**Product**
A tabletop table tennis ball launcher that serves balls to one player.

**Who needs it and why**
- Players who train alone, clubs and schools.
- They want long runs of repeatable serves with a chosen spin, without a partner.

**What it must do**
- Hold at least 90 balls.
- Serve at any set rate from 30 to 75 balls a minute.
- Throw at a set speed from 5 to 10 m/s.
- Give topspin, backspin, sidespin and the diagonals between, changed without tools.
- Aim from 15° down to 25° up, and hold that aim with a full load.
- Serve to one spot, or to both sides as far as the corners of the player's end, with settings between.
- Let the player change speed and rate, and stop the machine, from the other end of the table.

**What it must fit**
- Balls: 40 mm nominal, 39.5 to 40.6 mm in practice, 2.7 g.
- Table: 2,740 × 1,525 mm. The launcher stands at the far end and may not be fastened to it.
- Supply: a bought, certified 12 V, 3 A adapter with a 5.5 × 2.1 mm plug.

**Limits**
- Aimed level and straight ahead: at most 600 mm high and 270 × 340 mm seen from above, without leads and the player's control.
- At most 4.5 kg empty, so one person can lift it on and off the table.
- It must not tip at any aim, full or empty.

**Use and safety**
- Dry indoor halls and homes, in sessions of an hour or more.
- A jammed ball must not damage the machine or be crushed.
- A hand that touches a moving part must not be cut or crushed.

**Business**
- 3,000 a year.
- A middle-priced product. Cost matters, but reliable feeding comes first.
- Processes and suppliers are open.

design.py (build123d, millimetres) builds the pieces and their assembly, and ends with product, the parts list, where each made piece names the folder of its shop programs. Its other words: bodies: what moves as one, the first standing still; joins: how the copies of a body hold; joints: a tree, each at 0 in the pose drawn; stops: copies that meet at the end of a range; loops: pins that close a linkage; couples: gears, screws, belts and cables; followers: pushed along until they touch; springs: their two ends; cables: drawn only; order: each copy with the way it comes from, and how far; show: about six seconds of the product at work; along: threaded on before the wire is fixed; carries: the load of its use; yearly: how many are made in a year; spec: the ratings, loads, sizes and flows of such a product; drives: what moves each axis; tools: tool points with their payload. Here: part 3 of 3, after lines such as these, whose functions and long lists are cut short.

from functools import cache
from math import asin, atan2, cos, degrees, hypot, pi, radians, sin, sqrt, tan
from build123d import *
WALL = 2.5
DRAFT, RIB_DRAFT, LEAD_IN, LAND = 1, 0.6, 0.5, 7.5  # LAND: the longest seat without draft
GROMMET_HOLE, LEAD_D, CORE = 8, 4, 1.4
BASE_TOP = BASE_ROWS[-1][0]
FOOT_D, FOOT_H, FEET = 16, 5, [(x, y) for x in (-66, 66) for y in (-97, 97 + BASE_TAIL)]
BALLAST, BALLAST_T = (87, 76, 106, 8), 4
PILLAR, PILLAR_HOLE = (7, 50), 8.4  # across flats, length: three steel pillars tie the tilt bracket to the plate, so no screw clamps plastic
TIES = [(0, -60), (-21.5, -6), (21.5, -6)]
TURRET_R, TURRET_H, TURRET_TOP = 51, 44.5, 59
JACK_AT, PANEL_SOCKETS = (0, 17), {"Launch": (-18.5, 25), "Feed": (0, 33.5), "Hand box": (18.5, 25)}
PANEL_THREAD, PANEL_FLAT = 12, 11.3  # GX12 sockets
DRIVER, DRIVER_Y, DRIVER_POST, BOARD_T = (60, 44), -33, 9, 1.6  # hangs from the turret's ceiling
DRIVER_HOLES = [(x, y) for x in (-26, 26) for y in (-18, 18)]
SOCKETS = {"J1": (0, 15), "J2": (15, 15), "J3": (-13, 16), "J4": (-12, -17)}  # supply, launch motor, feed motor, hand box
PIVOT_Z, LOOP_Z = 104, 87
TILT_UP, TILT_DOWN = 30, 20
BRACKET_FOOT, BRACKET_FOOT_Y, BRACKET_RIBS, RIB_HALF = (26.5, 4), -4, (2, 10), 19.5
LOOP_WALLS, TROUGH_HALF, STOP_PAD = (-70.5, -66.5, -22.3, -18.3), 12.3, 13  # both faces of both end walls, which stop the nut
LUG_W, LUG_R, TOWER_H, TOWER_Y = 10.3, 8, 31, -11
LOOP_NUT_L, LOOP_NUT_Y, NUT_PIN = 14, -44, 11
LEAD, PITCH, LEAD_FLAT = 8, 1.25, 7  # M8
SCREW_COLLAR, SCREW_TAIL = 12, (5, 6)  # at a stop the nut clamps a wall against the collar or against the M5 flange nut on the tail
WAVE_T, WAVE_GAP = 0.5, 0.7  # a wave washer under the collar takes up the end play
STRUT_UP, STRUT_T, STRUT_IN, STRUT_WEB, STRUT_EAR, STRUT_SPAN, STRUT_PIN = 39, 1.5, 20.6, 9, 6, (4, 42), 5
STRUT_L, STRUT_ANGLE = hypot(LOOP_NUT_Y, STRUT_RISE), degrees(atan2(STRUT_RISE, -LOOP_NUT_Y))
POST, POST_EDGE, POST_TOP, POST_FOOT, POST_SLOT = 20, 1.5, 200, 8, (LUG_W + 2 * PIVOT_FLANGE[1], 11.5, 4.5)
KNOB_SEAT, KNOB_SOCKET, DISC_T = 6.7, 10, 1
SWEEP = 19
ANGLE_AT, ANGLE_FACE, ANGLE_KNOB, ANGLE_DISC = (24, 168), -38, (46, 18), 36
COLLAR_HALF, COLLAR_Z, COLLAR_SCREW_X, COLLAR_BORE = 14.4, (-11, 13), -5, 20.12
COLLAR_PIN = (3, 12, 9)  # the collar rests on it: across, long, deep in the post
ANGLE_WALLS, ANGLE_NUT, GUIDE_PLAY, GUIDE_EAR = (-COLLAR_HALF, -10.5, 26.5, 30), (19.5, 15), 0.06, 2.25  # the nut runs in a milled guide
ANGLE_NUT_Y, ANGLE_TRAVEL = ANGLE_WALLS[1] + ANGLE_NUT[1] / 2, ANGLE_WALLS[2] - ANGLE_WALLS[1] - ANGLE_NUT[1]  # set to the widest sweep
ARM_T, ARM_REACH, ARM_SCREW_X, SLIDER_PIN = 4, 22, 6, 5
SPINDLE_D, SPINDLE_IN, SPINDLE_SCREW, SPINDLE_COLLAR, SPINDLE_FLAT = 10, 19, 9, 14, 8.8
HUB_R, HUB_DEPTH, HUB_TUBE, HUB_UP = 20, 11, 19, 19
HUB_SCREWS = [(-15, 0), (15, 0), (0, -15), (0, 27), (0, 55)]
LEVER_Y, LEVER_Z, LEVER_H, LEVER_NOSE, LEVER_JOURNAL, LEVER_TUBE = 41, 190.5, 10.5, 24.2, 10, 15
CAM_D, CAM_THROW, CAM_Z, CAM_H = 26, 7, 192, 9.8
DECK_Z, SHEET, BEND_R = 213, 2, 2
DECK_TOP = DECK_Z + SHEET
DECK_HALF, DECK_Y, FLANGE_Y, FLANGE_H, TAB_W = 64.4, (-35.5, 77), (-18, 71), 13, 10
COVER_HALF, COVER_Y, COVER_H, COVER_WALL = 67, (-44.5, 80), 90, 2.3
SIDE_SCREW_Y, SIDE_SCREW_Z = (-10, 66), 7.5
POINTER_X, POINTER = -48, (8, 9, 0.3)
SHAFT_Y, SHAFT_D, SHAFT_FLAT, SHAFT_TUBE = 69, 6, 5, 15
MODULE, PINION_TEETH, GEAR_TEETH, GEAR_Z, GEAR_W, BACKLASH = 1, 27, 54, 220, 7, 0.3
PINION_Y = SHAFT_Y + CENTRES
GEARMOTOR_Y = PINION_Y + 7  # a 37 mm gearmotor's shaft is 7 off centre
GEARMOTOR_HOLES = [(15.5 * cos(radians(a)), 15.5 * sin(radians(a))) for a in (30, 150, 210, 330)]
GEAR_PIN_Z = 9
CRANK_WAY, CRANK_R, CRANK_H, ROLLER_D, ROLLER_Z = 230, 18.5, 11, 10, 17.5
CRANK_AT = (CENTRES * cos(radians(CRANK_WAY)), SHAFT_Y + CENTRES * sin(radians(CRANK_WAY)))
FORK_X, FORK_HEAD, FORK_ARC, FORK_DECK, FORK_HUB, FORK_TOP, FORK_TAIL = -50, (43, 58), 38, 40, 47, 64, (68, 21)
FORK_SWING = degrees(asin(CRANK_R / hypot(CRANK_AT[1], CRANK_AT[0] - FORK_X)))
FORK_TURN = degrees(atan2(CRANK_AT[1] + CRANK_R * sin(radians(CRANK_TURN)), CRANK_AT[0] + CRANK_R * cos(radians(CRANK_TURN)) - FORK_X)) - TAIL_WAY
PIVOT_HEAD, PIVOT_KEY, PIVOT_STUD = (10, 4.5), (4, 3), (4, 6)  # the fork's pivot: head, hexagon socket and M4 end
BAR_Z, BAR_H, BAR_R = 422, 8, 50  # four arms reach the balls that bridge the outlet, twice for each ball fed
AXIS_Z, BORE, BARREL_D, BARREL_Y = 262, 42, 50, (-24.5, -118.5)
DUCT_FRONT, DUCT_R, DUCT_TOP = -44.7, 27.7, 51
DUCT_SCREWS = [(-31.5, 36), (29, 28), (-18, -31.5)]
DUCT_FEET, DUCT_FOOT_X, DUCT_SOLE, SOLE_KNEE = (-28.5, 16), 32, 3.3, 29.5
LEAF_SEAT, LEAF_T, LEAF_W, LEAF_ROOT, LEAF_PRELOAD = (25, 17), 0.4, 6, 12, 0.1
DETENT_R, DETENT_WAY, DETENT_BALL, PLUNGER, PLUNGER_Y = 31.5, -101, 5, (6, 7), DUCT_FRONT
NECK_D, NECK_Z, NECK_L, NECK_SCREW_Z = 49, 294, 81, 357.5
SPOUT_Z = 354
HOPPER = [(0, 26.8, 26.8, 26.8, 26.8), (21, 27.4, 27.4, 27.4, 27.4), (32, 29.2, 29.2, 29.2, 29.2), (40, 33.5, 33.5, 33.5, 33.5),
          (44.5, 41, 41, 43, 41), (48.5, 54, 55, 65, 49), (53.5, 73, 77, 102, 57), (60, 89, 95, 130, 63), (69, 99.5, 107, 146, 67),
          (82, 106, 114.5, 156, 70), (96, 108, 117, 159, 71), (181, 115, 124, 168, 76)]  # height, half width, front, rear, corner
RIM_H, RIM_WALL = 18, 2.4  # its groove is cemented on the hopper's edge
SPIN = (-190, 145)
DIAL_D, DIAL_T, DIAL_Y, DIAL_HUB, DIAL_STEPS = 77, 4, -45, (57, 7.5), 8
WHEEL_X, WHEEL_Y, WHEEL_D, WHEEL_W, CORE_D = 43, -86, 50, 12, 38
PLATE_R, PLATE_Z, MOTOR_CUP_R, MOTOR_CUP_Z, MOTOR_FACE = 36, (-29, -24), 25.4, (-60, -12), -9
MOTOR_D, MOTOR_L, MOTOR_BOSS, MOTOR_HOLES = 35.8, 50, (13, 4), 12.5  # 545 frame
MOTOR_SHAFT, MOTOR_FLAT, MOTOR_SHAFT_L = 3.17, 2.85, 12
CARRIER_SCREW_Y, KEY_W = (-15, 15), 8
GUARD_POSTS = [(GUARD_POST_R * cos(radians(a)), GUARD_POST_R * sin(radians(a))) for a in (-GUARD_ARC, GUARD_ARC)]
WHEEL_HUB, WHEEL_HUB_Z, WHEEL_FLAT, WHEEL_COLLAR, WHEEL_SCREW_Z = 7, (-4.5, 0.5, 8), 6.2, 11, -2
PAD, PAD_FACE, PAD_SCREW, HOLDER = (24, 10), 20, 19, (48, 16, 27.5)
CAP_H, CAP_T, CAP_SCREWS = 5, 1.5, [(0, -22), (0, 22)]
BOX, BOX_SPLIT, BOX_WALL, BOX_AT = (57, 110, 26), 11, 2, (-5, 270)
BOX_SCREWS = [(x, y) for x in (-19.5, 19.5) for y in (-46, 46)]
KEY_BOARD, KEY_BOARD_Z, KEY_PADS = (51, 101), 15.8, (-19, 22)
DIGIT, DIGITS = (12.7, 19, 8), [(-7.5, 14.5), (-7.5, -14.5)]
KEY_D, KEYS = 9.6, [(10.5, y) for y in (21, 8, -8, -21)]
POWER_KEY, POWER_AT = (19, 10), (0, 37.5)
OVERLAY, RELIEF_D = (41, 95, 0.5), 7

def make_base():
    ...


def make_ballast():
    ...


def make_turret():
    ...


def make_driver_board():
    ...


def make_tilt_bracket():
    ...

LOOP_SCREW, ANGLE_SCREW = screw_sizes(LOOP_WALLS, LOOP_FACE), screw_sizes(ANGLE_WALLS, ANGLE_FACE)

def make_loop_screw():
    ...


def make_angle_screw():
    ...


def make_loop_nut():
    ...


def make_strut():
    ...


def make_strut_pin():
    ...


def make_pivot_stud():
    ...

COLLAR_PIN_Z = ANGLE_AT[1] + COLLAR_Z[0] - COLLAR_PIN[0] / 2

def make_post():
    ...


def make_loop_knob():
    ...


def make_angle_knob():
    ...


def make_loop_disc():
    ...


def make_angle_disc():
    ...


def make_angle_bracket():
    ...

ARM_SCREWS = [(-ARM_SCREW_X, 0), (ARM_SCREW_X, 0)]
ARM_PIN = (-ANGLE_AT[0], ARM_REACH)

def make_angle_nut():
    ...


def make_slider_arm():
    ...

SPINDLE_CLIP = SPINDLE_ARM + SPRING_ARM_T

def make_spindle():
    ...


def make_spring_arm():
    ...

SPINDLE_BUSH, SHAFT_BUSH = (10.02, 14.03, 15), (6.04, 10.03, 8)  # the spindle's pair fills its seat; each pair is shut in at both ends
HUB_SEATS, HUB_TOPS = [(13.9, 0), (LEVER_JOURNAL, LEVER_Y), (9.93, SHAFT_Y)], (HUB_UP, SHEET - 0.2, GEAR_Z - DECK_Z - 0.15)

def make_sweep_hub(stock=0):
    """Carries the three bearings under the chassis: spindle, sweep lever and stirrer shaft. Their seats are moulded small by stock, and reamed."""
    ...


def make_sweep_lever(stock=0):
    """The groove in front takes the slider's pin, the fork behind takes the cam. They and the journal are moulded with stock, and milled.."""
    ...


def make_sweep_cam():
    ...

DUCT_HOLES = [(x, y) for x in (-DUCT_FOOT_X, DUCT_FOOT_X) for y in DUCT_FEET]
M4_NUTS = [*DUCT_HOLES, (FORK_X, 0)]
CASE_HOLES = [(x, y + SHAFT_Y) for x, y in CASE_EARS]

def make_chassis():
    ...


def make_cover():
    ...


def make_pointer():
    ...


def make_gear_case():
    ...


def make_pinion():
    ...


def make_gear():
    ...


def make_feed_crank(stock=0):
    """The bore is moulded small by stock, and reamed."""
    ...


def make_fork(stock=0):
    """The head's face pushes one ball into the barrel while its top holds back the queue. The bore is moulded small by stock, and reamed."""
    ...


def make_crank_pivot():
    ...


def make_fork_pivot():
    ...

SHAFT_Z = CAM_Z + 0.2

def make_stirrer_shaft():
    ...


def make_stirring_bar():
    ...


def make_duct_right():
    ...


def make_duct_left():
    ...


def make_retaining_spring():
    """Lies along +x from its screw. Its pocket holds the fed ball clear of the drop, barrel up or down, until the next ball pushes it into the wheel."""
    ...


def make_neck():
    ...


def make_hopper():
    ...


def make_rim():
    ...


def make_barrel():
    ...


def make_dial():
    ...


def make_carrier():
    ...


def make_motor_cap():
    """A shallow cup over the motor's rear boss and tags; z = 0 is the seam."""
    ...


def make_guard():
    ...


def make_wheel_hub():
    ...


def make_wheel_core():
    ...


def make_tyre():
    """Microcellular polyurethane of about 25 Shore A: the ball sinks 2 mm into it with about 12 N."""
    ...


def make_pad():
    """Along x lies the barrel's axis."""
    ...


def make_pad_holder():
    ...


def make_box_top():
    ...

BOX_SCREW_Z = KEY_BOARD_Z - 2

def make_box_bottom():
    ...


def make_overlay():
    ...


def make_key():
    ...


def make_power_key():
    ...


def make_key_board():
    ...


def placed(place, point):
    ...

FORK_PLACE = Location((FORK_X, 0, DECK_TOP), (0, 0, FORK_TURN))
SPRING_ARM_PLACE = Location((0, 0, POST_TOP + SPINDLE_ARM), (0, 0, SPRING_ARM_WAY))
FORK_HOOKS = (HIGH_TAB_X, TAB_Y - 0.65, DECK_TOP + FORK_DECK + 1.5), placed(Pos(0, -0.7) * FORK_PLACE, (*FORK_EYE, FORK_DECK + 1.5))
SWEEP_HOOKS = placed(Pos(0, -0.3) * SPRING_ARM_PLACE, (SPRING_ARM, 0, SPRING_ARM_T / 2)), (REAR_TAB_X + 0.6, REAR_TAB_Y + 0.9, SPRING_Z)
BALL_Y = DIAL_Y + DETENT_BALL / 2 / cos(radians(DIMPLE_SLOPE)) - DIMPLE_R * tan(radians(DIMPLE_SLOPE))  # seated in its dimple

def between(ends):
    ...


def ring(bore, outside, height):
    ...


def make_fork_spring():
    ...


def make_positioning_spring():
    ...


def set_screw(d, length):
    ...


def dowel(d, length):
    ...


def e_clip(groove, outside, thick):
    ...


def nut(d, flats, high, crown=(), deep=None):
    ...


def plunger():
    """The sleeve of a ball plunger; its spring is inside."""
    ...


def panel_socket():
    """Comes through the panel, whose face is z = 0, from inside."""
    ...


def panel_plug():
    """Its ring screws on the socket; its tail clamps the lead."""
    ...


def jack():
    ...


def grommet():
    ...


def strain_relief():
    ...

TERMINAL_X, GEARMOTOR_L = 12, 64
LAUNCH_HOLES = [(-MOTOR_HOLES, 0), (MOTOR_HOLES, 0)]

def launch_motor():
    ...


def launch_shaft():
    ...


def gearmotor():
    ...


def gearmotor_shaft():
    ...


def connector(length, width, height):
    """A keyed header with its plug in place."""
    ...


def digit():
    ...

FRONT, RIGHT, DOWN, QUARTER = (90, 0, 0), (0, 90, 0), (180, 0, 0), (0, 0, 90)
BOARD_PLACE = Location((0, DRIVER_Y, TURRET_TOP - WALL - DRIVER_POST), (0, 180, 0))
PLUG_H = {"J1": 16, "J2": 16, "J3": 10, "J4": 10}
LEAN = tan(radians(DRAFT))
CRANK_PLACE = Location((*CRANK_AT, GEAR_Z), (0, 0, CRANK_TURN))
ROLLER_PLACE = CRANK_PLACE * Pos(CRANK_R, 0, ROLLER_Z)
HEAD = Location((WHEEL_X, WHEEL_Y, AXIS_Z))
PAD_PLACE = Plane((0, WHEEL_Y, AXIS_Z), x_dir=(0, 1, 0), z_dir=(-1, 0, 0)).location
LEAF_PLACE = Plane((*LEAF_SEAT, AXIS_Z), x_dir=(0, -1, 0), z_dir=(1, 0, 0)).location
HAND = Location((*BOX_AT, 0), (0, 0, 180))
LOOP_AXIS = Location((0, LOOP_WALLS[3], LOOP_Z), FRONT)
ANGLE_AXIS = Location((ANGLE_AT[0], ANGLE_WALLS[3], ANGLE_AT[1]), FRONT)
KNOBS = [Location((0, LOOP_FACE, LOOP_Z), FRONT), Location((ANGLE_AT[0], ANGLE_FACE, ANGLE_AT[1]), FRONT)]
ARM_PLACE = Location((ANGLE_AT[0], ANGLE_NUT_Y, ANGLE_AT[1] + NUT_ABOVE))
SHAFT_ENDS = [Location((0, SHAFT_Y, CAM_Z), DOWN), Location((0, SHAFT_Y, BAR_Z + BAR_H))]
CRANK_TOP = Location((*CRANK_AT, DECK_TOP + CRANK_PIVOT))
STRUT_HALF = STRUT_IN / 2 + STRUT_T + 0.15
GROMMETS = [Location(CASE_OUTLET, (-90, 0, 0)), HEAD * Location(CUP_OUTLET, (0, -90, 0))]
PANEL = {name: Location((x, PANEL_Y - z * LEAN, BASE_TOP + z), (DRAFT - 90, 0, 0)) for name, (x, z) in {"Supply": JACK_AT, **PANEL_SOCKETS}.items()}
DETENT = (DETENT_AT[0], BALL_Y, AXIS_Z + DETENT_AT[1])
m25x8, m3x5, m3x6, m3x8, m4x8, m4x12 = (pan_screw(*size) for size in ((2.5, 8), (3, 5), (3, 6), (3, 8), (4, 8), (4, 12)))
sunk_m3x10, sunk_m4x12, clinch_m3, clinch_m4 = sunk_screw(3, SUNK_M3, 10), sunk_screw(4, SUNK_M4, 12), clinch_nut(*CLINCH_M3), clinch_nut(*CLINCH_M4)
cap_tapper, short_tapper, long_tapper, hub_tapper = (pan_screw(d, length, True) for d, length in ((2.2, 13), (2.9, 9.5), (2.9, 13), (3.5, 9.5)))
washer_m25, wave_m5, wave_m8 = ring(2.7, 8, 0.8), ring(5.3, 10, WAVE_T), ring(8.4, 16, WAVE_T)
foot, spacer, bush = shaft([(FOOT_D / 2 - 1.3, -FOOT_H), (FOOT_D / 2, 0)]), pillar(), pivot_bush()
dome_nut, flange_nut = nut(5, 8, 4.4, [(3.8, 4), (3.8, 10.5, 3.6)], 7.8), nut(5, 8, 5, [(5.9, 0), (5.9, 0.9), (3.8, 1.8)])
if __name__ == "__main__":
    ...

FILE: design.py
    socket, socket_nut, lead_plug = panel_socket(), nut(PANEL_THREAD, 14, 2.5), panel_plug()
    spindle_bush, shaft_bush = ring(*SPINDLE_BUSH), ring(*SHAFT_BUSH)
    big_plug, cable_grommet, display, key = connector(7.9, 8.5, PLUG_H["J1"]), grommet(), digit(), make_key()
    assembly = Compound(children=[
        Location((0, 0, 0)) * make_base(),  # Base-1
        Location((0, 0, FOOT_H)) * make_ballast(),  # Ballast-1
        *[Location((x, y, FOOT_H)) * foot for x, y in FEET],  # Foot
        *[Location((x, y, FOOT_H + BALLAST_T)) * spacer for x, y in TIES],  # Pillar
        *[Location((x, y, FOOT_H), DOWN) * sunk_m4x12 for x, y in TIES],  # Plate screw
        Location((0, 0, BASE_TOP)) * make_turret(),  # Turret-1
        BOARD_PLACE * make_driver_board(),  # Driver board-1
        *[BOARD_PLACE * Pos(x, y, BOARD_T) * short_tapper for x, y in DRIVER_HOLES],  # Board screw
        *[BOARD_PLACE * Pos(*SOCKETS[j], BOARD_T) * big_plug for j in ("J1", "J2")],  # Power connector
        BOARD_PLACE * Pos(*SOCKETS["J3"], BOARD_T) * connector(7.4, 5.8, PLUG_H["J3"]),  # Feed connector-1
        BOARD_PLACE * Pos(*SOCKETS["J4"], BOARD_T) * connector(14.9, 5.8, PLUG_H["J4"]),  # Hand box connector-1
        PANEL["Supply"] * jack(),  # Supply socket-1
        PANEL["Supply"] * Location((0, 0, -WALL), DOWN) * nut(8, 13, 4),  # Socket nut-1
        PANEL["Launch"] * socket,  # Launch socket-1
        PANEL["Feed"] * socket,  # Feed socket-1
        PANEL["Hand box"] * socket,  # Hand box socket-1
        *[PANEL[name] * socket_nut for name in PANEL_SOCKETS],  # Panel nut
        PANEL["Launch"] * lead_plug,  # Launch plug-1
        PANEL["Feed"] * lead_plug,  # Feed plug-1
        PANEL["Hand box"] * lead_plug,  # Hand box plug-1
        *[place * cable_grommet for place in GROMMETS],  # Grommet
        Location((0, 0, TURRET_TOP)) * make_tilt_bracket(),  # Tilt bracket-1
        *[Location((x, y, TURRET_TOP + BRACKET_FOOT[1])) * m4x12 for x, y in TIES],  # Bracket screw
        *[Location((side * LUG_W / 2, 0, PIVOT_Z), (0, side * 90, 0)) * bush for side in (-1, 1)],  # Pivot bush
        LOOP_AXIS * make_loop_screw(),  # Loop screw-1
        KNOBS[0] * make_loop_knob(),  # Loop knob-1
        KNOBS[0] * Pos(0, 0, -DISC_T - 0.1) * make_loop_disc(),  # Loop disc-1
        Location((0, LOOP_NUT_Y, LOOP_Z)) * make_loop_nut(),  # Loop nut-1
        Location((-12, LOOP_NUT_Y, LOOP_Z + NUT_PIN), RIGHT) * dowel(STRUT_PIN, 24),  # Nut pin-1
        Location((0, LOOP_NUT_Y, LOOP_Z + NUT_PIN), (STRUT_ANGLE, 0, 90)) * make_strut(),  # Strut-1
        Location((0, 0, PIVOT_Z)) * make_post(),  # Post-1
        Location((0, 0, PIVOT_Z), RIGHT) * make_pivot_stud(),  # Pivot stud-1
        *[Location((side * POST / 2, 0, PIVOT_Z), (0, side * 90, 0)) * wave_m5 for side in (-1, 1)],  # Pivot washer
        *[Location((side * (POST / 2 + WAVE_T + 0.1), 0, PIVOT_Z), (0, side * 90, 0)) * dome_nut for side in (-1, 1)],  # Dome nut
        Location((-STRUT_HALF, 0, PIVOT_Z + STRUT_UP), RIGHT) * make_strut_pin(),  # Strut pin-1
        Location((0, 0, ANGLE_AT[1])) * make_angle_bracket(),  # Angle bracket-1
        Location((0, POST / 2 - COLLAR_PIN[2] + COLLAR_PIN[1], COLLAR_PIN_Z), FRONT) * dowel(*COLLAR_PIN[:2]),  # Collar pin-1
        Location((COLLAR_SCREW_X, -POST / 2 - 5, ANGLE_AT[1]), FRONT) * set_screw(4, 5),  # Collar screw-1
        ANGLE_AXIS * make_angle_screw(),  # Angle screw-1
        KNOBS[1] * make_angle_knob(),  # Angle knob-1
        KNOBS[1] * Pos(0, 0, -DISC_T - 0.1) * make_angle_disc(),  # Angle disc-1
        *[place * Pos(0, 0, -4.5) * m3x8 for place in KNOBS],  # Knob screw
        *[place * Pos(0, 0, sizes[2] - WAVE_GAP) * wave_m8 for place, sizes in ((LOOP_AXIS, LOOP_SCREW), (ANGLE_AXIS, ANGLE_SCREW))],  # Thrust washer
        *[place * Rot(*DOWN) * flange_nut for place in (LOOP_AXIS, ANGLE_AXIS)],  # Tail nut
        Location((STRUT_HALF + 0.05, 0, PIVOT_Z + STRUT_UP), RIGHT) * e_clip(4, 9, 0.7),  # Strut clip-1
        Location((ANGLE_AT[0], ANGLE_NUT_Y, ANGLE_AT[1])) * make_angle_nut(),  # Angle nut-1
        ARM_PLACE * make_slider_arm(),  # Slider arm-1
        ARM_PLACE * Pos(*ARM_PIN) * dowel(SLIDER_PIN, 12),  # Slider pin-1
        *[ARM_PLACE * Pos(x, y, ARM_T) * sunk_m3x10 for x, y in ARM_SCREWS],  # Arm screw
        Location((0, 0, POST_TOP), (0, 0, -90)) * make_spindle(),  # Spindle-1
        Location((0, SPINDLE_D / 2 - SPINDLE_FLAT - 6, POST_TOP - SPINDLE_SCREW), FRONT) * set_screw(4, 6),  # Spindle screw-1
        SPRING_ARM_PLACE * make_spring_arm(),  # Spring arm-1
        Location((0, 0, POST_TOP + SPINDLE_CLIP + 0.05), (0, 0, -90)) * e_clip(8, 16, 1),  # Spindle clip-1
        between(SWEEP_HOOKS) * make_positioning_spring(),  # Positioning spring-1
        Location((0, 0, DECK_Z)) * make_chassis(),  # Chassis-1
        *[Location((x, y, DECK_TOP)) * clinch_m3 for x, y in CASE_HOLES],  # Case nut
        *[Location((side * (DECK_HALF - SHEET), y, DECK_Z + SIDE_SCREW_Z), (0, -side * 90, 0)) * clinch_m3 for side in (-1, 1) for y in SIDE_SCREW_Y],  # Cover nut
        *[Location((x, y, DECK_Z), DOWN) * clinch_m4 for x, y in M4_NUTS],  # Foot nut
        Location((0, 0, DECK_Z)) * make_sweep_hub(),  # Sweep hub-1
        *[Location((x, y, DECK_TOP)) * hub_tapper for x, y in HUB_SCREWS],  # Hub screw
        *[Location((0, 0, z)) * spindle_bush for z in (DECK_Z - HUB_DEPTH, DECK_Z + HUB_UP - SPINDLE_BUSH[2])],  # Spindle bush

        *[Location((0, SHAFT_Y, z)) * shaft_bush for z in (DECK_Z - HUB_DEPTH, DECK_Z + HUB_TOPS[2] - SHAFT_BUSH[2])],  # Shaft bush
        Location((0, LEVER_Y, LEVER_Z)) * make_sweep_lever(),  # Sweep lever-1
        CRANK_TOP * ring(4.3, 9, 0.8),  # Washer-1
        Location((0, LEVER_Y, DECK_TOP)) * ring(4.3, 12, 1),  # Lever washer-1
        Location((0, LEVER_Y, DECK_TOP + 1)) * hub_tapper,  # Lever screw-1
        Location((0, SHAFT_Y, SHAFT_Z), QUARTER) * make_stirrer_shaft(),  # Stirrer shaft-1
        Location((0, SHAFT_Y, CAM_Z), QUARTER) * make_sweep_cam(),  # Sweep cam-1
        Location((0, SHAFT_Y, GEAR_Z), QUARTER) * make_gear(),  # Gear-1
        Location((0, SHAFT_Y + 6, GEAR_Z + GEAR_PIN_Z), FRONT) * dowel(2, 12),  # Gear pin-1
        Location((0, SHAFT_Y, BAR_Z), QUARTER) * make_stirring_bar(),  # Stirring bar-1
        *[place * washer_m25 for place in SHAFT_ENDS],  # Shaft washer
        *[place * Pos(0, 0, 0.8) * m25x8 for place in SHAFT_ENDS],  # Shaft screw
        Location((0, GEARMOTOR_Y, DECK_Z)) * gearmotor(),  # Gearmotor-1
        Location((0, PINION_Y, DECK_Z), (0, 0, -90)) * gearmotor_shaft(),  # Gearmotor shaft-1
        *[Location((x, y + GEARMOTOR_Y, DECK_TOP)) * m3x6 for x, y in GEARMOTOR_HOLES],  # Gearmotor screw
        Location((0, PINION_Y, GEAR_Z), (0, 0, -90)) * make_pinion(),  # Pinion-1
        Location((0, SHAFT_Y, DECK_Z)) * make_gear_case(),  # Gear case-1
        *[Location((x, y, DECK_Z - WALL), DOWN) * m3x6 for x, y in CASE_HOLES],  # Case screw
        CRANK_PLACE * make_feed_crank(),  # Feed crank-1
        ROLLER_PLACE * ring(3, 5.2, 4),  # Roller core-1
        ROLLER_PLACE * ring(5.8, ROLLER_D, 4),  # Roller-1
        ROLLER_PLACE * Pos(0, 0, 4) * long_tapper,  # Roller screw-1
        Location((*CRANK_AT, DECK_TOP)) * make_crank_pivot(),  # Crank pivot-1
        FORK_PLACE * make_fork(),  # Fork-1
        Location((FORK_X, 0, DECK_TOP)) * make_fork_pivot(),  # Fork pivot-1
        CRANK_TOP * Pos(0, 0, 0.8) * m4x8,  # Keeper screw-1
        Location((*CRANK_AT, DECK_Z), DOWN) * m4x8,  # Pivot screw-1
        between(FORK_HOOKS) * make_fork_spring(),  # Fork spring-1
        Location((0, 0, AXIS_Z)) * make_duct_left(),  # Duct left-1
        Location((0, 0, AXIS_Z)) * make_duct_right(),  # Duct right-1
        *[Location((4, y, AXIS_Z + z), RIGHT) * long_tapper for y, z in DUCT_SCREWS],  # Duct screw
        *[Location((x, y, DECK_TOP + DUCT_SOLE - 0.3)) * m4x8 for x, y in DUCT_HOLES],  # Foot screw
        LEAF_PLACE * make_retaining_spring(),  # Retaining spring-1
        LEAF_PLACE * Pos(0, 0, LEAF_T) * short_tapper,  # Leaf screw-1
        Location(DETENT) * Sphere(DETENT_BALL / 2),  # Detent ball-1
        Location((DETENT[0], PLUNGER_Y, DETENT[2]), FRONT) * plunger(),  # Detent plunger-1
        Location((0, 0, DECK_Z)) * make_cover(),  # Cover-1
        *[Location((side * (COVER_HALF - (SIDE_SCREW_Z - 2.8) * LEAN), y, DECK_Z + SIDE_SCREW_Z), (0, side * 90, 0)) * m3x6 for side in (-1, 1) for y in SIDE_SCREW_Y],  # Cover screw
        Location((POINTER_X, COVER_Y[0] + (AXIS_Z - DECK_Z) * LEAN, AXIS_Z), (90 - DRAFT, 0, 0)) * make_pointer(),  # Pointer-1
        Location((0, 0, NECK_Z)) * make_neck(),  # Neck-1
        Location((0, 0, SPOUT_Z)) * make_hopper(),  # Hopper-1
        Location((0, -HOPPER[0][1] - 0.15, NECK_SCREW_Z), FRONT) * m3x6,  # Neck screw-1
        Location((0, 0, SPOUT_Z + HOPPER[-1][0] + WALL - RIM_H)) * make_rim(),  # Rim-1
        Location((0, BARREL_Y[0], AXIS_Z), FRONT) * make_barrel(),  # Barrel-1
        Location((0, DIAL_Y, AXIS_Z), FRONT) * make_dial(),  # Dial-1
        HEAD * make_carrier(),  # Carrier-1
        *[HEAD * Location((-WHEEL_X, y, PLATE_Z[0]), DOWN) * m4x8 for y in CARRIER_SCREW_Y],  # Carrier screw
        HEAD * Location((0, 0, MOTOR_FACE), QUARTER) * launch_motor(),  # Launch motor-1
        HEAD * Pos(0, 0, MOTOR_FACE) * launch_shaft(),  # Launch motor shaft-1
        *[HEAD * Pos(0, y, MOTOR_FACE + 2) * m3x5 for y in (-MOTOR_HOLES, MOTOR_HOLES)],  # Motor screw
        HEAD * Pos(0, 0, MOTOR_CUP_Z[0]) * make_motor_cap(),  # Motor cap-1
        *[HEAD * Location((x, y, MOTOR_CUP_Z[0] - CAP_H), DOWN) * cap_tapper for x, y in CAP_SCREWS],  # Cap screw
        HEAD * make_wheel_hub(),  # Wheel hub-1
        HEAD * Location((MOTOR_FLAT - MOTOR_SHAFT / 2 + 4, 0, WHEEL_SCREW_Z), RIGHT) * set_screw(3, 4),  # Wheel set screw-1
        HEAD * make_wheel_core(),  # Wheel core-1
        HEAD * make_tyre(),  # Tyre-1
        HEAD * Pos(0, 0, WHEEL_HUB_Z[2] + 0.1) * ring(3.2, 9, 0.8),  # Wheel washer-1
        HEAD * Pos(0, 0, WHEEL_HUB_Z[2] + 0.9) * m3x5,  # Wheel screw-1
        HEAD * make_guard(),  # Guard-1
        *[HEAD * Location((x, y, PLATE_Z[0]), DOWN) * long_tapper for x, y in GUARD_POSTS],  # Guard screw
        PAD_PLACE * make_pad(),  # Pad-1
        PAD_PLACE * make_pad_holder(),  # Pad holder-1
        *[PAD_PLACE * Pos(x, 0, HOLDER[2]) * m3x6 for x in (-PAD_SCREW, PAD_SCREW)],  # Pad screw
        HAND * make_box_bottom(),  # Box bottom-1
        HAND * make_box_top(),  # Box top-1
        HAND * Pos(0, 0, BOX[2] - OVERLAY[2]) * make_overlay(),  # Overlay-1
        HAND * Pos(0, 0, KEY_BOARD_Z) * make_key_board(),  # Key board-1
        *[HAND * Pos(x, y, KEY_BOARD_Z + BOARD_T) * display for x, y in DIGITS],  # Digit
        *[HAND * Pos(x, y, KEY_BOARD_Z + BOARD_T) * key for x, y in KEYS],  # Key
        HAND * Pos(*POWER_AT, KEY_BOARD_Z + BOARD_T) * make_power_key(),  # Power key-1
        HAND * Location((0, BOX[1] / 2, BOX_SPLIT), (-90, 0, 0)) * strain_relief(),  # Strain relief-1
        *[HAND * Location((x, y, BOX_SCREW_Z), DOWN) * short_tapper for x, y in BOX_SCREWS],  # Box screw
    ])


# ================================================================ Product
def made(name, material, finish, **more):
    return {name: {"folder": name.lower().replace(" ", "_"), "material": material, "finish": finish, **more}}


def bought(item, *names, **more):
    return {name: {"bought": item, **more} for name in names}


def copies(*names):
    """"Pin" is Pin-1, ("Pin", 3) is Pin-1 to Pin-3."""
    out = []
    for name in names:
        out += [f"{name[0]}-{k + 1}" for k in range(name[1])] if isinstance(name, tuple) else [name if name[-1].isdigit() else name + "-1"]
    return out


def put(*names, way=None, travel=30, **more):
    return {"put": [n for name in names for n in ([name] if name[0] == "@" else copies(name))], **({"from": way, "travel": travel} if way else {}), **more}


def thread(d, pitch, start, end, male=False):
    return {"male": male, "d": d, "pitch": pitch, "from": list(start), "to": list(end)}


def hinge(name, on, moves, at, axis, **more):
    return {"name": name, "type": "hinge", "on": on, "moves": moves, "at": list(at), "axis": axis, **more}


def cable(d, *through, finish="black rubber"):
    return {"d": d, "finish": finish, "through": [[body, list(at), list(way)] for body, at, way in through]}


def past(point, way, by):
    return tuple(p + by * w for p, w in zip(point, way))


def pair(*through, across=(1, 0, 0)):
    """The two cores of a lead: each point is (body, middle, direction, half their distance)."""
    return [cable(CORE, *((body, past(at, across, side * apart), way) for body, at, way, apart in through), finish=colour)
            for side, colour in ((-1, "red rubber"), (1, "black rubber"))]


def plug(name):
    return placed(BOARD_PLACE, (*SOCKETS[name], BOARD_T + PLUG_H[name]))


def lead_threads(start, stop, *_):
    return [thread(LEAD, PITCH, (0, 0, start + 0.4), (0, 0, stop - 1.7), True), thread(SCREW_TAIL[0], 0.8, (0, 0, -SCREW_TAIL[1]), (0, 0, -1.3), True)]


def panel_pair(name, poles):
    """A keyed socket and its plug; no two pairs have the same number of poles."""
    return {**bought(f"GX12 {poles}-pole keyed panel socket, 5 A", f"{name} socket", finish="nickel", material="zinc", grams=4, threads=[thread(PANEL_THREAD, 1, (0, 0, 0), (0, 0, 8), True)]),
            **bought(f"GX12 {poles}-pole keyed cable plug with lead clamp, 5 A", f"{name} plug", finish="nickel", material="zinc", grams=9, threads=[thread(PANEL_THREAD, 1, (0, 0, 3.5), (0, 0, 8))])}


def on_axis(name, z):
    return placed(PANEL[name], (0, 0, z))


X, Y, Z, BACK_X, BACK_Y, BACK_Z = [1, 0, 0], [0, 1, 0], [0, 0, 1], [-1, 0, 0], [0, -1, 0], [0, 0, -1]
BLACK, CREAM, SILVER, ORANGE = "#19191b plastic", "#e9e1c3 plastic", "#cdd0d5 paint", "#f79a12 plastic"
STEEL, NYLON, FILLED, ACETAL, ALUMINIUM, DIE_CAST = "free-cutting steel 11SMnPb30", "PA6", "PA6-GF30", "acetal (POM)", "aluminium 6061-T6", "aluminium A380"
LOOP_RANGE = [LOOP_WALLS[1] + LOOP_NUT_L / 2 - LOOP_NUT_Y, LOOP_WALLS[2] - LOOP_NUT_L / 2 - LOOP_NUT_Y]
PER_MM = 360 / PITCH
LAUNCH_MOTOR = "brushed DC motor 545, 36 x 50, flatted shaft, 12 V, 10000 rpm free, 17 W at 20 mN m and 2 A, with suppression capacitor"
GEARMOTOR = "geared DC motor 37 mm, 12 V 6 W, 60:1, 84 rpm, 0.24 N m"
PLUNGER_UNIT = "smooth ball plunger 6 x 7 for pressing in, ball 5, stroke 1.6, spring 4.5 to 7 N"

FEED_OUT, HEAD_OUT = (tuple(place.position) for place in GROMMETS)
FEED_TAGS = (0, GEARMOTOR_Y, DECK_Z - GEARMOTOR_L - 1.5)
LAUNCH_TAGS = (WHEEL_X, WHEEL_Y, AXIS_Z + MOTOR_FACE - MOTOR_L - 1.5)

product = {
    "name": "Table tennis ball launcher",
    "yearly": 3000,
    "pieces": {
        **made("Base", "ABS", "#242426 plastic"), **made("Turret", "ABS", BLACK), **made("Ballast", "mild steel S235", "zinc steel"),
        **made("Driver board", "FR4", "green plastic"), **made("Tilt bracket", DIE_CAST, "black paint"),
        **made("Loop screw", STEEL, "zinc steel", threads=lead_threads(*LOOP_SCREW)),
        **made("Angle screw", STEEL, "zinc steel", threads=lead_threads(*ANGLE_SCREW)),
        **made("Loop nut", "brass C360", "brass", threads=[thread(LEAD, PITCH, (0, -LOOP_NUT_L / 2, 0), (0, LOOP_NUT_L / 2, 0))]),
        **made("Angle nut", "brass C360", "brass", threads=[thread(LEAD, PITCH, (0, -ANGLE_NUT[1] / 2, 0), (0, ANGLE_NUT[1] / 2, 0))]),
        **made("Loop knob", FILLED, SILVER), **made("Angle knob", FILLED, SILVER), **made("Loop disc", "ABS", BLACK), **made("Angle disc", "ABS", BLACK),
        **made("Strut", "steel DC01", "black paint"), **made("Strut pin", STEEL, "blackened steel"), **made("Pivot stud", STEEL, "zinc steel"),
        **made("Post", ALUMINIUM, "black paint"), **made("Angle bracket", DIE_CAST, "black paint"), **made("Slider arm", "mild steel S235", "blackened steel"),
        **made("Spindle", "steel C45", "steel"), **made("Spring arm", "steel DC01", "blackened steel"),
        **made("Sweep hub", FILLED, BLACK), **made("Sweep lever", ACETAL, BLACK), **made("Sweep cam", "brass C360", "brass"),
        **made("Chassis", "steel DC01", "black paint"), **made("Cover", "ABS", CREAM), **made("Pointer", "PC", ORANGE), **made("Gear case", "ABS", BLACK),
        **made("Pinion", ACETAL, "white plastic"), **made("Gear", NYLON, "white plastic"), **made("Feed crank", ACETAL, "white plastic"), **made("Fork", FILLED, BLACK),
        **made("Crank pivot", "brass C360", "brass"), **made("Fork pivot", "stainless steel 303", "stainless steel", threads=[thread(4, 0.7, (0, 0, -PIVOT_STUD[1]), (0, 0, -1.5), True)]),
        **made("Stirrer shaft", "stainless steel 303", "stainless steel"), **made("Stirring bar", FILLED, "white plastic"),
        **made("Duct left", "ABS", BLACK), **made("Duct right", "ABS", BLACK), **made("Retaining spring", "stainless spring steel 301", "stainless steel", flexible=True),
        **made("Fork spring", "spring steel", "blackened steel"), **made("Positioning spring", "spring steel", "blackened steel"),
        **made("Neck", ALUMINIUM, "#2b2b2e paint"), **made("Hopper", "ABS", CREAM), **made("Rim", "ABS", BLACK),
        **made("Barrel", ALUMINIUM, "aluminium"), **made("Dial", "ABS", BLACK), **made("Carrier", FILLED, "#222224 plastic"), **made("Motor cap", "ABS", "#222224 plastic"),
        **made("Guard", "PC", "clear"), **made("Wheel hub", "brass C360", "nickel"), **made("Wheel core", FILLED, ORANGE), **made("Tyre", "foam", ORANGE),
        **made("Pad", "rubber NR", "black rubber"), **made("Pad holder", "ABS", BLACK),
        **made("Box top", "ABS", BLACK), **made("Box bottom", "ABS", BLACK), **made("Overlay", "PC", "#d8d5c8 plastic"), **made("Key board", "FR4", "green plastic"),
        **made("Key", "silicone", "grey rubber"), **made("Power key", "silicone", "red rubber"),
        # Machine screws, set screws and the fork's pivot have a nylon locking patch (DIN 267-28); they are listed plain
        **bought("ISO7045 M2.5x8", "Shaft screw"), **bought("ISO7045 M3x5", "Motor screw", "Wheel screw"),
        **bought("ISO7045 M3x6", "Gearmotor screw", "Case screw", "Cover screw", "Neck screw", "Pad screw"),
        **bought("ISO7045 M3x8", "Knob screw"), **bought("ISO10642 M3x10", "Arm screw"), **bought("ISO10642 M4x12", "Plate screw"), **bought("ISO7045 M4x12", "Bracket screw"),
        **bought("ISO4026 M3x4", "Wheel set screw"), **bought("ISO4026 M4x5", "Collar screw"), **bought("ISO4026 M4x6", "Spindle screw"),
        **bought("ISO7045 M4x8", "Foot screw", "Carrier screw", "Keeper screw", "Pivot screw"),
        **bought("CLINCH M3", "Case nut", "Cover nut"), **bought("CLINCH M4", "Foot nut"),
        **bought("TAPPING 2.9x9.5", "Board screw", "Leaf screw", "Box screw"), **bought("TAPPING 2.9x13", "Roller screw", "Duct screw", "Guard screw"),
        **bought("TAPPING 2.2x13", "Cap screw"), **bought("TAPPING 3.5x9.5", "Hub screw", "Lever screw"),
        **bought("self-locking dome nut M5 with nylon insert (DIN 986)", "Dome nut", finish="zinc steel", material="steel", threads=[thread(5, 0.8, (0, 0, 0), (0, 0, 7.8))]),
        **bought("ISO4035 M8x1", "Socket nut"), **bought("ISO7089 M4", "Washer"), **bought("DIN137 M8", "Thrust washer"), **bought("DIN137 M5", "Pivot washer"),
        **bought("flange nut M5 (DIN 6923), smooth face, with locking patch", "Tail nut", finish="zinc steel", material="steel", threads=[thread(5, 0.8, (0, 0, 0), (0, 0, 5))]),
        **bought("steel hexagon spacer 7 x 50, tapped M4 at both ends", "Pillar", finish="zinc steel", material="steel",
                 threads=[thread(4, 0.7, (0, 0, 0), (0, 0, 10)), thread(4, 0.7, (0, 0, PILLAR[1]), (0, 0, PILLAR[1] - 10))]),
        **bought("flanged polymer plain bush 6 x 8 x 4 (ISO 3547)", "Pivot bush", finish="dark grey plastic", material=FILLED),
        **bought("large washer 2.7 x 8 x 0.8 (DIN 9021)", "Shaft washer", finish="zinc steel", material="steel"),
        **bought("large washer 3.2 x 9 x 0.8 (DIN 9021)", "Wheel washer", finish="zinc steel", material="steel"),
        **bought("large washer 4.3 x 12 x 1 (DIN 9021)", "Lever washer", finish="zinc steel", material="steel"),
        **bought("DIN6799 4", "Strut clip"), **bought("DIN6799 8", "Spindle clip"), **bought("ISO2338 5x24", "Nut pin"), **bought("ISO2338 5x12", "Slider pin"),
        **bought("ISO2338 3x12", "Collar pin"), **bought("ISO2338 2x12", "Gear pin"),
        **bought("BEARING 623", "Roller", "Roller core"), **bought("FOOT 16x5", "Foot"), **bought("JACK 5.5x2.1", "Supply socket"),
        **bought(PLUNGER_UNIT, "Detent plunger", "Detent ball", finish="stainless steel", material="stainless steel"),
        **panel_pair("Launch", 2), **panel_pair("Feed", 3), **panel_pair("Hand box", 5),
        **bought("panel nut M12 x 1, 14 across flats", "Panel nut", finish="nickel", material="brass", threads=[thread(PANEL_THREAD, 1, (0, 0, 0), (0, 0, 2.5))]),
        **bought("sintered bronze bush 10 x 14 x 15", "Spindle bush", finish="bronze", material="sintered bronze", grams=7.5),
        **bought("sintered bronze bush 6 x 10 x 8", "Shaft bush", finish="bronze", material="sintered bronze", grams=2.7),
        **bought("strain relief grommet for a 4 mm cable in an 8 mm hole", "Grommet", finish="black rubber", material="rubber", grams=0.4),
        **bought("moulded strain relief of the 5-core hand box cable", "Strain relief", finish="black rubber", material="rubber", grams=1.5),
        **bought("JST VH 2-way keyed header and plug, 10 A", "Power connector", finish="white plastic", material="PA6", grams=1.2),
        **bought("JST XH 2-way keyed header and plug, 3 A", "Feed connector", finish="white plastic", material="PA6", grams=0.5),
        **bought("JST XH 5-way keyed header and plug, 3 A", "Hand box connector", finish="white plastic", material="PA6", grams=0.8),
        **bought("7-segment LED display 0.56 inch, common cathode", "Digit", finish="dark grey plastic", material="PC", grams=2),
        **bought(GEARMOTOR, "Gearmotor", finish="zinc steel", material="steel", grams=168, threads=[thread(3, 0.5, (x, y, 0), (x, y, -5)) for x, y in GEARMOTOR_HOLES]),
        **bought(GEARMOTOR, "Gearmotor shaft", finish="steel", material="steel", grams=7),
        **bought(LAUNCH_MOTOR, "Launch motor", finish="zinc steel", material="steel", grams=160, threads=[thread(3, 0.5, (x, y, 0), (x, y, -5)) for x, y in LAUNCH_HOLES]),
        **bought(LAUNCH_MOTOR, "Launch motor shaft", finish="steel", material="steel", grams=1.3),
    },
    "bodies": {
        "frame": copies("Base"),
        "loop knob": copies("Loop screw", "Loop knob", "Loop disc", "Knob screw-1", "Tail nut-1"),
        "loop nut": copies("Loop nut", "Nut pin"),
        "strut": copies("Strut"),
        "post": copies("Post", "Pivot stud", ("Pivot washer", 2), ("Dome nut", 2), "Strut pin", "Strut clip", "Angle bracket", "Collar pin", "Collar screw", "Thrust washer-2",
                       "Spindle", "Spindle screw", "Spring arm", "Spindle clip", "Positioning spring"),
        "angle knob": copies("Angle screw", "Angle knob", "Angle disc", "Knob screw-2", "Tail nut-2"),
        "slider": copies("Angle nut", "Slider arm", "Slider pin", ("Arm screw", 2)),
        "body": copies("Chassis", "Sweep hub", ("Hub screw", 5), ("Spindle bush", 2), ("Shaft bush", 2), "Gearmotor", ("Gearmotor screw", 4), "Gear case", ("Case screw", 4),
                       "Grommet-1", "Crank pivot", "Fork pivot", "Washer", "Keeper screw", "Pivot screw", "Fork spring",
                       "Duct left", "Duct right", ("Duct screw", 3), ("Foot screw", 4), "Retaining spring", "Leaf screw", "Detent plunger",
                       ("Case nut", 4), ("Cover nut", 4), ("Foot nut", 5), "Cover", ("Cover screw", 4), "Pointer", "Neck", "Hopper", "Neck screw", "Rim"),
        "lever": copies("Sweep lever", "Lever washer", "Lever screw"),
        "pinion": copies("Gearmotor shaft", "Pinion"),
        "stirrer": copies("Stirrer shaft", "Sweep cam", "Gear", "Gear pin", "Stirring bar", ("Shaft washer", 2), ("Shaft screw", 2)),
        "crank": copies("Feed crank", "Roller core", "Roller screw"),
        "roller": copies("Roller"),
        "fork": copies("Fork"),
        "detent": copies("Detent ball"),
        "head": copies("Barrel", "Dial", "Carrier", ("Carrier screw", 2), "Launch motor", ("Motor screw", 2), "Motor cap", ("Cap screw", 2), "Grommet-2", "Guard", ("Guard screw", 2), "Pad",
                       "Pad holder", ("Pad screw", 2)),
        "wheel": copies("Launch motor shaft", "Wheel hub", "Wheel set screw", "Wheel core", "Tyre", "Wheel washer", "Wheel screw"),
    },
    "joins": [
        *([foot, "Ballast-1", "glue"] for foot in copies(("Foot", 4))),
        *([bush, "Tilt bracket-1", "press"] for bush in copies(("Pivot bush", 2))),
        *([clinch, "Chassis-1", "press"] for clinch in copies(("Case nut", 4), ("Cover nut", 4), ("Foot nut", 5))),
        *([bush, "Sweep hub-1", "press"] for bush in copies(("Spindle bush", 2), ("Shaft bush", 2))),
        *([plug, "Driver board-1", "solder"] for plug in copies(("Power connector", 2), "Feed connector", "Hand box connector")),
        *([display, "Key board-1", "solder"] for display in copies(("Digit", 2))),
        *([*copies(a, b), how] for a, b, how in (
            ("Loop disc", "Loop knob", "glue"), ("Angle disc", "Angle knob", "glue"), ("Pointer", "Cover", "glue"), ("Rim", "Hopper", "glue"), ("Pad", "Pad holder", "glue"),
            ("Overlay", "Box top", "glue"), ("Nut pin", "Loop nut", "press"), ("Collar pin", "Post", "press"), ("Detent plunger", "Duct left", "press"),
            ("Slider pin", "Slider arm", "press"), ("Gear pin", "Stirrer shaft", "press"), ("Pinion", "Gearmotor shaft", "press"),
            ("Tyre", "Wheel core", "overmould"))),
    ],
    "joints": [
        hinge("loop knob", "frame", "loop knob", (0, LOOP_WALLS[1], LOOP_Z), BACK_Y, range=[v * PER_MM for v in LOOP_RANGE]),
        {"name": "loop nut", "type": "slide", "on": "frame", "moves": "loop nut", "at": [0, LOOP_NUT_Y, LOOP_Z], "axis": Y, "range": LOOP_RANGE},
        hinge("tilt", "frame", "post", (0, 0, PIVOT_Z), X, range=[-TILT_UP, TILT_DOWN]),
        hinge("strut", "post", "strut", (0, 0, PIVOT_Z + STRUT_UP), X),
        hinge("angle knob", "post", "angle knob", (ANGLE_AT[0], ANGLE_WALLS[1], ANGLE_AT[1]), BACK_Y, range=[0, ANGLE_TRAVEL * PER_MM]),
        {"name": "slider", "type": "slide", "on": "post", "moves": "slider", "at": [ANGLE_AT[0], ANGLE_NUT_Y, ANGLE_AT[1]], "axis": Y, "range": [0, ANGLE_TRAVEL]},
        hinge("sweep", "post", "body", (0, 0, DECK_Z), Z, range=[-SWEEP, SWEEP]),  # no stop: the cam's throw keeps it inside
        hinge("feed", "body", "pinion", (0, PINION_Y, DECK_Z), Z),
        hinge("stirrer", "body", "stirrer", (0, SHAFT_Y, DECK_Z), Z),
        hinge("feed crank", "body", "crank", (*CRANK_AT, GEAR_Z), Z),
        hinge("roller", "crank", "roller", placed(ROLLER_PLACE, (0, 0, 2)), Z),
        hinge("lever", "body", "lever", (0, LEVER_Y, DECK_Z - 5), Z),
        hinge("fork", "body", "fork", (FORK_X, 0, DECK_TOP + 20), Z, range=[-FORK_SWING - FORK_TURN, FORK_SWING - FORK_TURN]),
        hinge("spin", "body", "head", (0, DUCT_FRONT + 5, AXIS_Z), Y, range=list(SPIN), holds_by=["Detent ball-1", "Dial-1"]),
        {"name": "detent", "type": "slide", "on": "body", "moves": "detent", "at": list(DETENT), "axis": Y, "range": [0, DIAL_Y + DETENT_BALL / 2 - BALL_Y]},
        hinge("wheel", "head", "wheel", (WHEEL_X, WHEEL_Y, AXIS_Z + MOTOR_FACE), Z),
    ],
    "stops": [
        {"joint": "loop nut", "at": LOOP_RANGE[0], "between": ["Loop nut-1", "Tilt bracket-1"]}, {"joint": "loop nut", "at": LOOP_RANGE[1], "between": ["Loop nut-1", "Tilt bracket-1"]},
        {"joint": "slider", "at": 0, "between": ["Angle nut-1", "Angle bracket-1"]}, {"joint": "slider", "at": ANGLE_TRAVEL, "between": ["Angle nut-1", "Angle bracket-1"]},
        {"joint": "spin", "at": SPIN[0], "between": ["Dial-1", "Duct left-1"]}, {"joint": "spin", "at": SPIN[1], "between": ["Dial-1", "Duct right-1"]},
    ],
    "loops": [
        {"between": ["strut", "loop nut"], "at": [0, LOOP_NUT_Y, LOOP_Z + NUT_PIN], "axis": X},
        {"between": ["lever", "stirrer"], "type": "slot", "at": [0, SHAFT_Y - CAM_THROW, CAM_Z + 4], "axis": Z, "along": Y},
        {"between": ["lever", "slider"], "type": "slot", "at": [0, ANGLE_NUT_Y + ARM_REACH, LEVER_Z + 3], "axis": Z, "along": Y},
    ],
    "couples": [
        {"follows": "loop nut", "drive": "loop knob", "ratio": 1 / PER_MM, "between": ["Loop nut-1", "Loop screw-1"]},
        {"follows": "slider", "drive": "angle knob", "ratio": 1 / PER_MM, "between": ["Angle nut-1", "Angle screw-1"]},
        {"follows": "stirrer", "drive": "feed", "ratio": -PINION_TEETH / GEAR_TEETH, "between": ["Gear-1", "Pinion-1"]},
        {"follows": "feed crank", "drive": "stirrer", "ratio": -GEAR_TEETH / PINION_TEETH, "between": ["Feed crank-1", "Gear-1"]},
    ],
    "followers": [{"joint": "fork", "between": ["Fork-1", "Roller-1"], "toward": -1}, {"joint": "detent", "between": ["Detent ball-1", "Dial-1"], "toward": -1}],
    "springs": [
        {"copy": "Fork spring-1", "from": ["body", FORK_HOOKS[0]], "to": ["fork", FORK_HOOKS[1]]},
        {"copy": "Positioning spring-1", "from": ["post", SWEEP_HOOKS[0]], "to": ["body", SWEEP_HOOKS[1]]},
    ],
    # 12 V, 3 A from a plug-in supply: socket, J1, a resettable fuse and Q3 against a reversed supply. 5 V, 0.1 A from the driver board's regulator, to the hand box.
    # Launch motor (2 A): Q1 and its shunt, chopped at a mean of 2.2 A from the supply; J2, 2-pole socket and plug, launch lead.
    # Gearmotor (0.5 A): Q2 and its shunt, chopped at a mean of 0.62 A from the supply; J3, 3-pole socket and plug, feed lead.
    # Hand box: J4, 5-pole socket and plug, 5-core cable (5 V, ground, two PWM lines, fault); the power key takes both PWM lines low and so stops both motors.
    # Stall: comparator U2 pulls the fault line low while a motor's own current is over its limit, at any setting; after 2 s the hand box stops both until the power key is pressed.
    "cables": [
        *pair(("head", LAUNCH_TAGS, BACK_X, TERMINAL_X), ("head", past(LAUNCH_TAGS, BACK_X, 13), BACK_X, 6), ("head", past(HEAD_OUT, X, 4), BACK_X, 0.8),
              ("head", past(HEAD_OUT, X, 1), BACK_X, 0.8), across=Y),
        # The free loops have slack for the whole of spin, tilt and sweep; the launch lead's lies behind the turret
        cable(LEAD_D, ("head", past(HEAD_OUT, X, 2), BACK_X), ("head", past(HEAD_OUT, BACK_X, 10), BACK_X), ("body", (-20, -64, 172), (-0.2, 0.7, -1)),
              ("frame", (-30, -4, 100), (-0.2, 1, -1)), ("frame", (-40, 55, 48), (-0.1, 1, -0.7)), ("frame", (-52, 112, 20), Y), ("frame", (-54, 152, 19), Y),
              ("frame", (-37, 170, 22), (1, 0, 0.2)), ("frame", (-20, 152, 28), (0, -1, 0.2)), ("frame", on_axis("Launch", 42), BACK_Y), ("frame", on_axis("Launch", 18), BACK_Y)),
        *pair(("frame", on_axis("Launch", -WALL - 7), BACK_Y, 1.8), ("frame", (-13, 3, 27), (0, -1, -0.5), 0.9), ("frame", (-14, -12, 22), BACK_Y, 1.2), ("frame", plug("J2"), Z, 2)),
        *pair(("body", FEED_TAGS, Y, TERMINAL_X), ("body", past(FEED_TAGS, (0, 1, 0.4), 19.5), Z, 3), ("body", past(FEED_OUT, (0, -0.5, -1), 10), Z, 0.8),
              ("body", past(FEED_OUT, Y, 0.5), Y, 0.8)),
        cable(LEAD_D, ("body", FEED_OUT, Y), ("body", past(FEED_OUT, Y, 8), Y), ("body", (0, 172, 170), BACK_Z), ("frame", (0, 160, 60), (0, -0.5, -1)), ("frame", (0, 118, 38), BACK_Y),
              ("frame", on_axis("Feed", 42), BACK_Y), ("frame", on_axis("Feed", 18), BACK_Y)),
        *pair(("frame", on_axis("Feed", -WALL - 7), BACK_Y, 1.8), ("frame", (9, 3, 33), (0.3, -1, -0.6), 0.9), ("frame", (12.5, -11, 28), BACK_Y, 1), ("frame", plug("J3"), Z, 1.25)),
        *pair(("frame", on_axis("Supply", -13), BACK_Y, 1.8), ("frame", (0, -11, 22), BACK_Y, 0.9), ("frame", plug("J1"), Z, 2)),
        # The hand box's lead is 3.5 m long, so that the box hangs at the player's end of the table; it lies here without its hank
        cable(LEAD_D, ("frame", placed(HAND, (*KEY_PADS, KEY_BOARD_Z - 2)), (-0.4, -1, -0.3)), ("frame", placed(HAND, (0, BOX[1] / 2 - 4, BOX_SPLIT)), BACK_Y),
              ("frame", placed(HAND, (0, BOX[1] / 2 + 15, BOX_SPLIT)), BACK_Y), ("frame", (0, 168, 22), (0.1, -1, 0.1)), ("frame", (9, 105, 28), (0.3, -1, 0.4)), ("frame", on_axis("Hand box", 36), BACK_Y),
              ("frame", on_axis("Hand box", 18), BACK_Y)),
        cable(LEAD_D, ("frame", on_axis("Hand box", -WALL - 7), BACK_Y), ("frame", (13, 2, 22), (0, -1, -0.3)), ("frame", (12, -36, 20), BACK_Y), ("frame", plug("J4"), Z)),
    ],
    "drives": [  # each peak is what the driver's current limit gives at full duty; stalled, they give 0.044 and 0.55 N m until the hand box stops them
        {"joint": "wheel", "by": ["Launch motor-1", "Launch motor shaft-1"], "rated": 0.02, "peak": 0.022, "speed": 60000},
        {"joint": "feed", "by": ["Gearmotor-1", "Gearmotor shaft-1"], "rated": 0.24, "peak": 0.3, "speed": 504},
    ],
    "tools": [{"on": "Barrel-1", "at": [0, BARREL_Y[1], AXIS_Z], "payload_kg": 0.0027}],
    "carries": [{"on": ["Hopper-1"], "newtons": 3.2}],
    "order": [
        put("Ballast"), put(("Pillar", 3), way=Z), put(("Plate screw", 3), way=BACK_Z), put(("Foot", 4), way=BACK_Z), put("Base", way=Z, travel=70),
        {"group": "driver", "steps": [put("Driver board"), put(("Power connector", 2), "Feed connector", "Hand box connector", way=BACK_Z)]},
        {"group": "turret", "steps": [  # the sockets' short leads are plugged into the board from below, while the turret is open
            put("Turret"), put("Launch socket", "Feed socket", "Hand box socket", path=[[0, -14, 0], [0, 0, -50]]), put(("Panel nut", 3), way=Y),
            put("Supply socket", way=Y), put("Socket nut", way=BACK_Y, travel=12), put("@driver", way=BACK_Z, travel=50), put(("Board screw", 4), way=BACK_Z)]},
        put("@turret", way=Z, travel=60),
        {"group": "bracket", "steps": [put("Tilt bracket"), put("Pivot bush-1", way=BACK_X), put("Pivot bush-2", way=X)]},
        put("@bracket", way=Z), put(("Bracket screw", 3), way=Z),
        {"group": "strut", "steps": [put("Loop nut"), put("Strut", way=Z), put("Nut pin", way=X)]},
        {"group": "loop screw", "steps": [put("Loop screw"), put("Thrust washer-1", way=Y, travel=65)]},
        put("Tail nut-1", way=Z), put("@strut", way=Z), put("@loop screw", way=BACK_Y, travel=75),
        put("Loop knob", way=BACK_Y), put("Knob screw-1", way=BACK_Y), put("Loop disc", way=BACK_Y),
        {"group": "slider", "steps": [put("Slider arm"), put("Slider pin", way=Z), put("Angle nut", way=BACK_Z), put(("Arm screw", 2), way=Z)]},
        {"group": "angle screw", "steps": [put("Angle screw"), put("Thrust washer-2", way=Y, travel=60)]},
        {"group": "post", "steps": [
            put("Post"), put("Collar pin", way=Y), put("Angle bracket", way=Z, travel=50), put("Collar screw", way=BACK_Y), put("Spindle", way=Z), put("Spindle screw", way=BACK_Y),
            put("@slider", way=Z, travel=40), put("@angle screw", way=BACK_Y, travel=70), put("Tail nut-2", way=Y),
            put("Angle knob", way=BACK_Y), put("Knob screw-2", way=BACK_Y), put("Angle disc", way=BACK_Y)]},
        put("@post", way=Z, travel=60), put("Pivot stud", way=X), put("Pivot washer-1", way=BACK_X), put("Dome nut-1", way=BACK_X), put("Pivot washer-2", way=X), put("Dome nut-2", way=X),
        put("Strut pin", way=BACK_X), put("Strut clip", way=Z, travel=8),
        {"group": "case", "steps": [put("Gear case"), put("Grommet-1", way=Z)]},  # each motor comes with its lead, grommet and plug on

        {"group": "shaft", "steps": [put("Stirrer shaft"), put("Gear pin", way=Y), put("Gear", way=BACK_Z, travel=50)]},
        {"group": "crank", "steps": [put("Feed crank"), put("Roller core", "Roller", way=Z), put("Roller screw", way=Z)]},
        {"group": "deck", "steps": [
            put("Chassis"), put(("Case nut", 4), way=Z), put(("Foot nut", 5), way=BACK_Z), put("Cover nut-1", "Cover nut-2", way=X, travel=8), put("Cover nut-3", "Cover nut-4", way=BACK_X, travel=8)]},
        {"group": "chassis", "steps": [  # the fixture's two setting pins stand in the deck until gear and crank are in mesh
            put("Sweep hub"), put("Spindle bush-1", "Shaft bush-1", way=BACK_Z), put("Spindle bush-2", "Shaft bush-2", way=Z), put("@deck", way=Z, travel=45), put(("Hub screw", 5), way=Z),
            put("Sweep lever", way=BACK_Z), put("Lever washer", way=Z), put("Lever screw", way=Z),
            put("Gearmotor", "Gearmotor shaft", way=BACK_Z), put(("Gearmotor screw", 4), way=Z), put("Pinion", way=Z), put("@shaft", way=Z, travel=50),
            put("Sweep cam", way=BACK_Z), put("Shaft washer-1", way=BACK_Z), put("Shaft screw-1", way=BACK_Z),
            put("Crank pivot", way=Z), put("Pivot screw", way=BACK_Z), put("@crank", way=Z), put("Washer", way=Z), put("Keeper screw", way=Z),
            put("@case", way=BACK_Z, travel=100), put(("Case screw", 4), way=BACK_Z)]},
        put("@chassis", way=Z, travel=120), put("Spring arm", way=Z), put("Spindle clip", way=Y, travel=15), put("Positioning spring", way=Z),
        {"group": "wheel", "steps": [put("Wheel core"), put("Tyre", way=Z)]},
        {"group": "pad", "steps": [put("Pad holder"), put("Pad", way=X)]},
        {"group": "head", "steps": [
            put("Carrier"), put("Launch motor", "Launch motor shaft", way=BACK_Z, travel=70), put("Grommet-2", way=BACK_Z), put(("Motor screw", 2), way=Z),
            put("Wheel hub", way=Z), put("Wheel set screw", way=X), put("Motor cap", way=BACK_Z), put(("Cap screw", 2), way=BACK_Z),
            put("Barrel", way=Z, travel=50), put(("Carrier screw", 2), way=BACK_Z), put("@wheel", way=Z, travel=40), put("Wheel washer", way=Z), put("Wheel screw", way=Z),
            put("Guard", way=Z, travel=50), put(("Guard screw", 2), way=BACK_Z), put("@pad", way=BACK_X), put(("Pad screw", 2), way=BACK_X), put("Dial", way=Y, travel=40)]},
        {"group": "duct", "steps": [
            put("Duct left"), put("Detent plunger", "Detent ball", way=BACK_Y), put("@head", way=X, travel=60, aside={"Detent ball-1": [0, 1.2, 0]}), put("Neck", way=X),
            put("Duct right", way=X, travel=40), put(("Duct screw", 3), way=X), put("Retaining spring", path=[[4, 12, 0], [0, 17.5, 0], [25, 0, 0]]), put("Leaf screw", way=X)]},
        put("@duct", way=Z, travel=60), put(("Foot screw", 4), way=Z),
        put("Fork", path=[[0, 10, 1.2], [-5.5, 8, 0], [0, 0, 110]]), put("Fork pivot", way=Z, travel=60),
        put("Fork spring", way=Z), put("Cover", way=Z, travel=230), put("Cover screw-1", "Cover screw-2", way=BACK_X), put("Cover screw-3", "Cover screw-4", way=X), put("Pointer", way=BACK_Y),
        put("Hopper", way=Z, travel=90), put("Neck screw", way=BACK_Y), put("Stirring bar", way=Z), put("Shaft washer-2", way=Z), put("Shaft screw-2", way=Z), put("Rim", way=Z),
        {"group": "key board", "steps": [put("Key board"), put(("Digit", 2), way=Z)]},
        {"group": "hand box", "steps": [
            put("Box top"), put(("Key", 4), "Power key", way=BACK_Z), put("@key board", way=BACK_Z), put("Strain relief", way=BACK_Z), put("Box bottom", way=BACK_Z),
            put(("Box screw", 4), way=BACK_Z), put("Overlay", way=Z)]},
        put("@hand box", way=Y), put("Launch plug", "Feed plug", "Hand box plug", way=Y),
    ],
    "show": [
        {"move": {"loop knob": 5 * PER_MM}, "seconds": 1},
        {"move": {"spin": -90}, "seconds": 1},
        {"move": {"wheel": 5400, "feed": -1440}, "seconds": 3, "steady": True},
        {"move": {"wheel": 8100, "feed": -2160, "angle knob": ANGLE_TRAVEL / 2 * PER_MM}, "seconds": 1.5, "steady": True},
    ],
    "spec": {"grams": 4400, "volts": 12, "watts": 36,
             "loads": [{"joint": "loop knob", "newton_metres": 2.5}, {"joint": "angle knob", "newton_metres": 2}, {"joint": "spin", "newton_metres": 4}]},  # a hand, at the stops
}
